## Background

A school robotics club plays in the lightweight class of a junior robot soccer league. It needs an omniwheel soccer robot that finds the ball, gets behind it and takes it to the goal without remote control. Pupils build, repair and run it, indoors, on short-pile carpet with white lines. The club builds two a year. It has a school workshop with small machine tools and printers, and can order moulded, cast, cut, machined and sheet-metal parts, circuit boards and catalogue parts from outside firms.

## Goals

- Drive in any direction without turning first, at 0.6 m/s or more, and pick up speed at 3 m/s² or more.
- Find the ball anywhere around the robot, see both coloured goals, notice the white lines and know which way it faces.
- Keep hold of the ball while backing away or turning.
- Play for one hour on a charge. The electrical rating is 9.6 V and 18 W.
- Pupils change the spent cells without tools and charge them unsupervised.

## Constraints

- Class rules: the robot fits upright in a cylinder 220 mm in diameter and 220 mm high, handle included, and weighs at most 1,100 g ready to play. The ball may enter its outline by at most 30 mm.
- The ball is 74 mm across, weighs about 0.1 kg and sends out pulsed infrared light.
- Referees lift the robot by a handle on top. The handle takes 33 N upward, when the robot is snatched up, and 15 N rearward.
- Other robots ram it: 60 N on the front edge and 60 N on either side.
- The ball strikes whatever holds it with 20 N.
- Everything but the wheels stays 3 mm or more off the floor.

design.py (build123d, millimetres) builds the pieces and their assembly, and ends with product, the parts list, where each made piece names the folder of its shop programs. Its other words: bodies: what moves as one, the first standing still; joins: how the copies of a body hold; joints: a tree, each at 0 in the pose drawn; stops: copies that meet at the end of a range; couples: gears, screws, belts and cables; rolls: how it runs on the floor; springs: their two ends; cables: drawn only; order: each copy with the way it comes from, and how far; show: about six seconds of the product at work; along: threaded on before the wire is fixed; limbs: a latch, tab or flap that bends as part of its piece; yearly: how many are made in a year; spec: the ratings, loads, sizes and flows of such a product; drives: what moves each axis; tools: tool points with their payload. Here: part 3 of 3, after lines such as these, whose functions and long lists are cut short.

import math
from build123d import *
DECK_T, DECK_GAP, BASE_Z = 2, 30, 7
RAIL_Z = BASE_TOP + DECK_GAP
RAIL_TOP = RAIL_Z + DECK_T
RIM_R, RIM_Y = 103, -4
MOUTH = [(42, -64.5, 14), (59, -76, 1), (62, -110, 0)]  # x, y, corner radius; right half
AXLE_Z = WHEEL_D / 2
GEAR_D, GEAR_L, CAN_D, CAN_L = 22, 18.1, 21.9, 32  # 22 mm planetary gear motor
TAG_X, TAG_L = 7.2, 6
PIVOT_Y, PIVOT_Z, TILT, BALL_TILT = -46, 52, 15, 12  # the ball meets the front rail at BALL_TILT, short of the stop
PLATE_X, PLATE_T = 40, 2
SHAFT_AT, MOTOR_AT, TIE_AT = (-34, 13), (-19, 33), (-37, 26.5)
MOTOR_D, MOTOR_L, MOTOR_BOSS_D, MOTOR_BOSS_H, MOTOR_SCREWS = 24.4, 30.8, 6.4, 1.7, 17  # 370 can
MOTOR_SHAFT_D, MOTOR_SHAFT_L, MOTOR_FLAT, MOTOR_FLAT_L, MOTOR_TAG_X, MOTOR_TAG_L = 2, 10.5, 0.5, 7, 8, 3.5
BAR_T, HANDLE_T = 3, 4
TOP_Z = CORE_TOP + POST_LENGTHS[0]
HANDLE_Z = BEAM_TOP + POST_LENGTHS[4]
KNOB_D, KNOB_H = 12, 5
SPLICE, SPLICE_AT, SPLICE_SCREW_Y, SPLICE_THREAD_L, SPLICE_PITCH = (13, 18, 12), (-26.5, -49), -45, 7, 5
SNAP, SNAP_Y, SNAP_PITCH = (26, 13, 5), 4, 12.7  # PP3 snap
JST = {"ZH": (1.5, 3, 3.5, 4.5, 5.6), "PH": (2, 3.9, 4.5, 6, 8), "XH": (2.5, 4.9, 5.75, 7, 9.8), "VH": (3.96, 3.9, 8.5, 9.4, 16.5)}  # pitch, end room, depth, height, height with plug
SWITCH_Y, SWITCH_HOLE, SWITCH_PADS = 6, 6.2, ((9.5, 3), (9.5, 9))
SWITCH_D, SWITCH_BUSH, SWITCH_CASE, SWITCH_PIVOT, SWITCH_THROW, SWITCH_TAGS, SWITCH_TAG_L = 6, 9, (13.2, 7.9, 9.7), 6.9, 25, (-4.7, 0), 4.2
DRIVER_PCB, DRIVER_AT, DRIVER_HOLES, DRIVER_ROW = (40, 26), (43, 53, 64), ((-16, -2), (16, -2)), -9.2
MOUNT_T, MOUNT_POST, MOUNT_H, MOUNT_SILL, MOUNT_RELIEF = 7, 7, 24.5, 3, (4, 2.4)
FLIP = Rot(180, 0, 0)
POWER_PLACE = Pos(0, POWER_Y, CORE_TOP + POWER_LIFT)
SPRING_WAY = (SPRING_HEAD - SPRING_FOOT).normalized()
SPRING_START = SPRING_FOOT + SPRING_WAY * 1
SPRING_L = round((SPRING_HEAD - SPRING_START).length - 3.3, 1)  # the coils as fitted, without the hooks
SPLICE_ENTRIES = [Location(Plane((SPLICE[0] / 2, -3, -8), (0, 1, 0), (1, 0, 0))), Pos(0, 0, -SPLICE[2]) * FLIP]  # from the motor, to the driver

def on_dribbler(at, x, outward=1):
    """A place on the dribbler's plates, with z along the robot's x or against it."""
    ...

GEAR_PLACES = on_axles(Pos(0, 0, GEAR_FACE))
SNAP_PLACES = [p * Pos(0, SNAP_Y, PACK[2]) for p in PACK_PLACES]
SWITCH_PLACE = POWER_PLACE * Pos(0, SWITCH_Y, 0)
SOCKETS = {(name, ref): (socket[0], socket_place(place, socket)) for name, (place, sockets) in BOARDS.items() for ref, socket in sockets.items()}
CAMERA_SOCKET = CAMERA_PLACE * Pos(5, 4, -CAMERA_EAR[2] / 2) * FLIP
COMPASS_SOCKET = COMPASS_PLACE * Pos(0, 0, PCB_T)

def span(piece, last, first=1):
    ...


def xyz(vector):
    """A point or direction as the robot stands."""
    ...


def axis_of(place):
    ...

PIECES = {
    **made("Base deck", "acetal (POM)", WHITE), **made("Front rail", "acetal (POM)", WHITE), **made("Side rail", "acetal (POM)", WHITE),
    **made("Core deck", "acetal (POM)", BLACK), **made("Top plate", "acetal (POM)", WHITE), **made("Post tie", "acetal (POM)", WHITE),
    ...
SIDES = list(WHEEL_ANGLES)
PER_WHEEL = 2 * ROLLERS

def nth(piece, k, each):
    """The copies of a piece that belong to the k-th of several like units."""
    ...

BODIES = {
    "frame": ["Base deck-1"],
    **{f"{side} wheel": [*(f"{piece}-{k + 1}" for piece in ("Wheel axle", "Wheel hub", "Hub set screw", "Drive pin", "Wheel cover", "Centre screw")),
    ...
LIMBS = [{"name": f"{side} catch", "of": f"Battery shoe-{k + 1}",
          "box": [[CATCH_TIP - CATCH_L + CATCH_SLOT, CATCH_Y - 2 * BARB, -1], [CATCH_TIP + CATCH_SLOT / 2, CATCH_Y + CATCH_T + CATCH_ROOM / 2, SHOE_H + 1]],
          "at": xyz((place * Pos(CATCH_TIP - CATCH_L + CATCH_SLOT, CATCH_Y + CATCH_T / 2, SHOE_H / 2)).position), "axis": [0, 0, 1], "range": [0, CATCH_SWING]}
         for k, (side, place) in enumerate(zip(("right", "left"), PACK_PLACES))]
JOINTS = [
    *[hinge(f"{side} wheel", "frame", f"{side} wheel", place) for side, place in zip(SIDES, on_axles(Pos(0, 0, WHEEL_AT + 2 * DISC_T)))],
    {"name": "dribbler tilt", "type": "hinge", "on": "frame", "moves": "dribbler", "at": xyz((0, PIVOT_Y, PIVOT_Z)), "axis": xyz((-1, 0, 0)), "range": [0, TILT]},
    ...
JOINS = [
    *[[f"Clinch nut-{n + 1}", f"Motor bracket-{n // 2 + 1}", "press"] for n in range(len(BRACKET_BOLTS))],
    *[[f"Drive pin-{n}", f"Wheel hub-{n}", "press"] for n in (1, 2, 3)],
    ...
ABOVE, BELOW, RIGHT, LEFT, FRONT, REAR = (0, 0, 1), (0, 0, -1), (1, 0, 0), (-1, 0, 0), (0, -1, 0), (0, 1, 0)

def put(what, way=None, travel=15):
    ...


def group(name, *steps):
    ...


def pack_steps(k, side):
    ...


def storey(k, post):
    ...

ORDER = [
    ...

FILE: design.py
    group("canopy", put("Crossbeam-1"), put("Top marker-1", ABOVE), put(span("Marker screw", 2), ABOVE), put(span("Marker nut", 2), BELOW),
          put("Mirror screw-1", ABOVE, 18), put("Mirror spacer-1", BELOW), put("Mirror-1", BELOW)),
    put("@canopy", ABOVE), *storey(4, "Handle post"), put("Handle bar-1", ABOVE), put(span("Thumb screw", 2), ABOVE),
    *pack_steps(0, "right"), *pack_steps(1, "left"),
]


# ---------------------------------------------------------------- harness

FINE_D, SIGNAL_D, MOTOR_WIRE_D, PACK_WIRE_D = 0.9, 1.2, 1.5, 1.7  # AWG 28, 26, 24 and 20
INSULATION = {"r": "#b5242c", "k": "#151515", "w": "#f4f2ea", "o": "#ee7a3c", "m": "#7a2028"}


def plug(board, ref):
    """An end of a lead: body, place (wires in a row along x, leaving along z) and pitch."""
    kind, place = SOCKETS[board, ref]
    return "frame", place * Pos(0, 0, JST[kind[:2]][4]), JST[kind[:2]][0]


def motor_tags(k):
    return "frame", GEAR_PLACES[k] * Location(Plane((-1, 0, 1 - GEAR_L - CAN_L - TAG_L), (0, 1, 0), (-1, 0, 0))), 2 * TAG_X


def coil(start, end, radius, turns, first):
    """Points along spare lead that is wound up round the line from start to end, beginning on the side of first."""
    start, axis = Vector(start), Vector(end) - Vector(start)
    u = (Vector(first) - axis.normalized() * Vector(first).dot(axis.normalized())).normalized()
    v, steps = axis.normalized().cross(u), round(6 * turns)
    return [start + axis * (k / steps) + (u * math.cos(k * math.pi / 3) + v * math.sin(k * math.pi / 3)) * radius for k in range(steps + 1)]


def lead(colours, d, first, last, *way, keyed=True):
    """Wires that run side by side from one end to the other, one cable for each. A keyed lead joins pin 1 to pin 1; a motor takes its two either way round."""
    middle = [first[1].position, *map(Vector, way), last[1].position]
    heading = [first[1].z_axis.direction, *(((b - a).normalized() + (c - b).normalized()).normalized() for a, b, c in zip(middle, middle[1:], middle[2:])), -last[1].z_axis.direction]
    across = [first[1].x_axis.direction]
    for h in heading[1:-1]:
        across.append((across[-1] - h * across[-1].dot(h)).normalized())
    row = last[1].x_axis.direction
    if keyed and row.dot(across[-1]) < 0:  # the lead twists evenly on its way, to meet the last row of pins the right way round
        twist = across[-1].project_to_plane(Plane((0, 0, 0), z_dir=heading[-1])).get_signed_angle(row, heading[-1])
        across = [a.rotate(Axis((0, 0, 0), h), twist * k / len(across)) for k, (a, h) in enumerate(zip(across, heading))]
    across.append(row if keyed else row * math.copysign(1, row.dot(across[-1])))
    pitches, bodies = [first[2], *[1.05 * d] * len(way), last[2]], [first[0], *["frame"] * len(way), last[0]]
    return [{"d": d, "finish": f"{INSULATION[colour]} plastic",
             "through": [[body, xyz(p + a * pitch * (k - (len(colours) - 1) / 2)), xyz(h)] for body, p, a, pitch, h in zip(bodies, middle, across, pitches, heading)]}
            for k, colour in enumerate(colours)]


def flipped(way):
    return [(-x, y, z) for x, y, z in way]


def driver_lead(colours, d, board, ref, y, last, *way, keyed=True):
    """A lead that leaves a driver's plug, turns back under the board and goes in through the mount's window at y."""
    first = plug(board, ref)
    start, bend, window_z = first[1].position, 3.7 * d, RAIL_TOP + MOUNT_SILL + 3.4
    side = math.copysign(1, start.X)
    turn = [start + (side * bend * math.sin(k * math.pi / 3), (y - start.Y) * share, bend * (math.cos(k * math.pi / 3) - 1)) for k, share in ((1, 0.1), (2, 0.4), (3, 0.75))]
    return lead(colours, d, first, last, *turn, (side * (DRIVER_AT[0] - MOUNT_T / 2), y, window_z), *way, keyed=keyed)


MAIN, POWER, RIGHT_DRIVER, LEFT_DRIVER = "Main board-1", "Power board-1", "Driver board-1", "Driver board-2"
SPLICE_ENDS = [("frame", Pos(*SPLICE_AT, TOP_Z) * entry * Pos(0, 0, -2), SPLICE_PITCH) for entry in SPLICE_ENTRIES]
SWITCH_ENDS = [(("frame", SWITCH_PLACE * Pos(x, 0, -SWITCH_CASE[2] - SWITCH_TAG_L) * FLIP, 0), ("frame", POWER_PLACE * Pos(*pad) * FLIP, 0)) for x, pad in zip(SWITCH_TAGS, SWITCH_PADS)]
DRIBBLER_TAGS = ("dribbler", on_dribbler(MOTOR_AT, PLATE_X - MOTOR_L - MOTOR_TAG_L, -1) * Rot(0, 0, 90), 2 * MOTOR_TAG_X)
SNAP_END = Location((0, SNAP[1] / 2, SNAP[2] / 2), (-90, 0, 180))  # red, the plus, comes first
PACK_WAY = [(69, 37, 70), (59, 48, 70), (53, 65, 67), (46, 78, 59), (33, 79, 48.5), (23, 74, 49)]
REAR_SOCKET_WAY, WINDOW_BACK = [(32.5, 58, 43), (31, 45, 41.5), (22, 34, 43)], 63

# Rails:
#   9.6 V, 3.5 A peak: two packs of four NiMH cells in series (power board J1, J2), 4 A plug-in fuse, main switch, then J3 and J4 to the drivers.
#     Each pack has a resettable fuse between two of its cells, which guards its studs, lead and socket. A diode across the rail blows the fuse if the cells are put in backwards.
#   5 V, 0.3 A: step-down converter on the power board, J5 to the main board's J1, and from there to every sensor.
# Motors, each on a DRV8231A bridge that reports its current, limits it to 0.8 A and shorts it to stop; all eight inputs are on timer outputs:
#   right wheel: right driver J3; dribbler: right driver J4, through the lever connector; rear wheel: left driver J3; left wheel: left driver J4.
#   Each driver takes 1.6 A at most through its 3 A XH plug (J1), and each motor 0.8 A through a 2 A PH plug.
#   The controller turns down a motor that has drawn over its rated current (wheel 0.5 A, dribbler 0.4 A) for a second,
#   and knows that it holds the ball when the dribbler's current rises from 0.1 A to over 0.25 A.
# Inputs of the main board: ball boards J2 to J5, line boards J6 to J8, camera J11, compass J12; J9 and J10 steer the drivers and read their currents.
# A pack's red lead is its plus, on pin 1 of its socket. From pin 1 on, the camera has 5 V, ground, TX and RX, and the compass 5 V, ground, SCL and SDA
# The run button on the main board starts and stops play; the main switch cuts the drives and all else.
# Soldered ends are sleeved in heat-shrink and the bundles are tied to the nearest pillar; sleeves and ties are left out
CABLES = [
    *lead("ro", PACK_WIRE_D, ("right pack", SNAP_PLACES[0] * SNAP_END, 3), plug(POWER, "J1"), *PACK_WAY),
    *lead("ro", PACK_WIRE_D, ("left pack", SNAP_PLACES[1] * SNAP_END, 3), plug(POWER, "J2"), *flipped(PACK_WAY)),
    *lead("r", PACK_WIRE_D, *SWITCH_ENDS[0], (-0.5, 70, 53), (8, 69, 54), (11, 65.5, 63)),
    *lead("r", PACK_WIRE_D, *SWITCH_ENDS[1], (5, 73.5, 52), (13, 78, 56.5)),
    *driver_lead("rk", MOTOR_WIRE_D, RIGHT_DRIVER, "J1", 58.5, plug(POWER, "J3"), (27, 55, 48.5), (18, 54.3, 54)),
    *driver_lead("rk", MOTOR_WIRE_D, LEFT_DRIVER, "J1", 47.5, plug(POWER, "J4"), (-27, 49.5, 48), (-18, 53.5, 54)),
    *lead("rkw", SIGNAL_D, plug(POWER, "J5"), plug(MAIN, "J1"), (-6.5, 57, 58.5), (-11.5, 52, 59.5), (-9, 44, 63.5), (-7, 37.5, 68)),
    *driver_lead("kwwmmoo", FINE_D, RIGHT_DRIVER, "J2", 48.8, plug(MAIN, "J9"), (32, 48.5, 50), (27.5, 46.5, 59)),
    *driver_lead("kwwmmoo", FINE_D, LEFT_DRIVER, "J2", 57.2, plug(MAIN, "J10"), (-33.5, 54, 51), (-28.5, 48.5, 61)),

    *lead("wo", MOTOR_WIRE_D, motor_tags(0), plug(RIGHT_DRIVER, "J3"), (10.5, -5, 42.5), (19.5, 2, 48), (36, 12, 48), (44, 19, 59), *coil((44, 18, 75), (50, 15, 75), 8, 1.67, (0, 1, -0.3)),
          (50.5, 26, 65.5), (54, 34, 67.5), (61, 38, 67), (64, 38.5, 59.5), keyed=False),
    *driver_lead("rk", MOTOR_WIRE_D, LEFT_DRIVER, "J3", WINDOW_BACK, motor_tags(1), *flipped(REAR_SOCKET_WAY), (-10, 25, 45), (-1, 12, 42), keyed=False),
    *driver_lead("rk", MOTOR_WIRE_D, LEFT_DRIVER, "J4", 43.3, motor_tags(2), (-24, 37, 48.5), (-16.5, 22, 52), (-13.5, 6, 51.5), (-9.5, -6, 42), keyed=False),
    *lead("wr", MOTOR_WIRE_D, DRIBBLER_TAGS, SPLICE_ENDS[0], (-14.5, -66, 81.5), (-18, -64, 70), (-4, -60, 66), (-2, -55, 78), keyed=False),  # slack for the tilt
    *driver_lead("wm", MOTOR_WIRE_D, RIGHT_DRIVER, "J4", WINDOW_BACK, SPLICE_ENDS[1], *REAR_SOCKET_WAY, (14, 18, 49), (24, -2, 54), (36, -14, 58), (46, -22, 67.5),
                 *reversed(coil((46, -39, 66), (52, -39, 65), 11, 1.67, (0, 0.6, 1))), (38, -24, 72), (20, -26, 70), (-4, -38, 66), (-22, -46, 68.5), keyed=False),

    *lead("rkwww", SIGNAL_D, plug("Ball board-1", "J1"), plug(MAIN, "J3"), (-1.5, -28, 119.5), (-3.5, -20, 116), (-7, -14, 105), (-8.5, -4, 100), (-9.5, 5.5, 100)),
    *lead("wwwkr", SIGNAL_D, plug("Ball board-2", "J1"), plug(MAIN, "J4"), (17, -20.5, 121), (8.5, -18, 122), (4, -16.5, 113.5), (6, -13, 103), (4.5, -6.5, 100.5), (4, 5, 102.5)),

    *lead("rkwww", SIGNAL_D, plug("Ball board-3", "J1"), plug(MAIN, "J2"), (-17, -19.5, 119), (-9.5, -20, 117), (-10.5, -17, 102.5), (-14, -6, 99.5), (-21, 3.5, 102)),
    *lead("rkwww", SIGNAL_D, plug("Ball board-4", "J1"), plug(MAIN, "J5"), (4, 47.5, 68), (8, 38.5, 66.5), (10, 29, 62), (4, 27, 55.5), (-2, 35, 54), (-1.5, 42, 65.5)),  # a loop for the half twist
    *lead("rkw", SIGNAL_D, plug("Line board-1", "J1"), plug(MAIN, "J6"), (0, -24.5, 40), (-3, -19, 52), (-8, 2, 60), (-10, 15, 67)),
    *lead("owr", MOTOR_WIRE_D, plug("Line board-2", "J1"), plug(MAIN, "J7"), (22, 13, 40), (25.5, 8.5, 46.5), (43.5, 3.5, 50.5), *coil((49, -11, 58), (49, -1, 76), 7.5, 3.67, (-1, 0, 0)),
          (40, 10, 70), (30, 12, 65.5), (22.5, 11, 67.5)),
    *lead("rkw", SIGNAL_D, plug("Line board-3", "J1"), plug(MAIN, "J8"), (-21.2, 12.2, 40), (-21, 15, 58)),
    *lead("rkww", SIGNAL_D, ("frame", CAMERA_SOCKET * Pos(0, 0, JST["PH"][4]), JST["PH"][0]), plug(MAIN, "J11"), (4, 27, 88.5), (2.5, 35.5, 92), (-6.5, 35.5, 100.5), (-16, 35.5, 100.5)),
    *lead("mrwk", SIGNAL_D, ("frame", COMPASS_SOCKET * Pos(0, 0, JST["PH"][4]), JST["PH"][0]), plug(MAIN, "J12"), (-18, 11.5, 149), (-12.5, 4, 146), (-5.5, -4, 142.5), (-5, -13, 139),
          (-4.5, -20, 129.5), (-3.5, -21.5, 119), (-0.5, -21, 106), (-1.5, -13, 96.5), (-2.5, 2, 96.5), (-5.5, 12.5, 98), (-11.5, 21, 101)),
]

WHEEL_SPEED, DRIBBLER_SPEED = 320 * 6, 7600 * 6  # degrees a second at 9.6 V
TREADS = {side: axis_of(place).cross(Vector(ABOVE)) for side, place in zip(SIDES, GEAR_PLACES)}  # the way each wheel drives
RUN = TREADS["right"]


def run(distance):
    """A slanting run in the right wheel's plane: the other two turn at half speed and slide on their rollers."""
    return {"roll": distance, **{f"{side} wheel": round(math.degrees(distance * RUN.dot(TREADS[side]) / AXLE_Z)) for side in ("rear", "left")}}


product = {
    "name": "Omniwheel soccer robot",
    "yearly": 2,
    "pieces": PIECES,
    "bodies": BODIES,
    "joins": JOINS,
    "joints": JOINTS,
    "limbs": LIMBS,
    "stops": [{"joint": "dribbler tilt", "at": 0, "between": ["Dribbler plate-1", "Dribbler rest-1"]},
              {"joint": "dribbler tilt", "at": TILT, "between": ["Dribbler plate-1", "Core deck-1"]},
              *[{"joint": f"{side} pack", "at": 0, "between": [f"Cell holder-{k + 1}", "Base deck-1"]} for k, side in enumerate(("right", "left"))]],
    "couples": [{"follows": "dribbler roller", "drive": "dribbler motor", "between": ["Shaft pulley-1", "Motor pulley-1"], "belt": "Belt-1"}],
    "springs": [{"copy": "Dribbler spring-1", "from": ["frame", xyz(SPRING_START)], "to": ["dribbler", xyz(SPRING_START + SPRING_WAY * SPRING_L)]}],
    "drives": [*[{"joint": f"{side} wheel", "by": [f"Gearhead-{k + 1}", f"Wheel axle-{k + 1}"], "rated": 0.07, "peak": 0.12, "speed": WHEEL_SPEED} for k, side in enumerate(SIDES)],
               {"joint": "dribbler motor", "by": ["Dribbler motor-1", "Dribbler motor shaft-1"], "rated": 0.004, "peak": 0.009, "speed": DRIBBLER_SPEED}],
    "tools": [{"on": "Dribbler sleeve-1", "at": xyz(on_dribbler(SHAFT_AT, 0).position), "payload_kg": 0.1}],  # the ball rolls on the floor: it is pushed and spun, not carried
    "rolls": {"along": xyz(RUN), "wheels": [["right wheel", *nth("Roller", 0, PER_WHEEL)]]},
    "cables": CABLES,
    "order": ORDER,
    "show": [
        {"move": {**run(140), "dribbler motor": 1800}, "seconds": 1.6},  # runs up to the ball
        {"move": {**run(165), "dribbler tilt": BALL_TILT, "dribbler motor": 2700}, "seconds": 0.8},  # the ball lifts the roller
        {"move": {**run(320), "dribbler motor": 4500}, "seconds": 1.6},  # dribbles
        {"move": {"dribbler tilt": 0, "dribbler motor": 3960}, "seconds": 0.6},  # reverses the roller to let go
        {"move": run(100), "seconds": 1.4},  # falls back
    ],
    "spec": {"grams": 1095, "size": [None, 2 * RIM_R, HANDLE_Z + HANDLE_T + KNOB_H], "volts": 9.6, "watts": 18, "run_hours": 1,
             "loads": [{"on": "Handle bar-1", "newtons": 33, "way": xyz(ABOVE)},  # snatched up at three times its weight
                       {"on": "Handle bar-1", "newtons": 15, "way": xyz(REAR)},  # knocked, or held level by its handle
                       {"on": "Front rail-1", "newtons": 60, "way": xyz(REAR), "at": xyz((0, MOUTH[0][1], RAIL_Z + DECK_T / 2))},  # rammed by another robot
                       {"on": "Side rail-1", "newtons": 60, "way": xyz(LEFT), "at": xyz((RIM_R, RIM_Y, RAIL_Z + DECK_T / 2))},
                       {"on": "Dribbler sleeve-1", "newtons": 20, "way": xyz(REAR)}]},  # struck by the ball
}
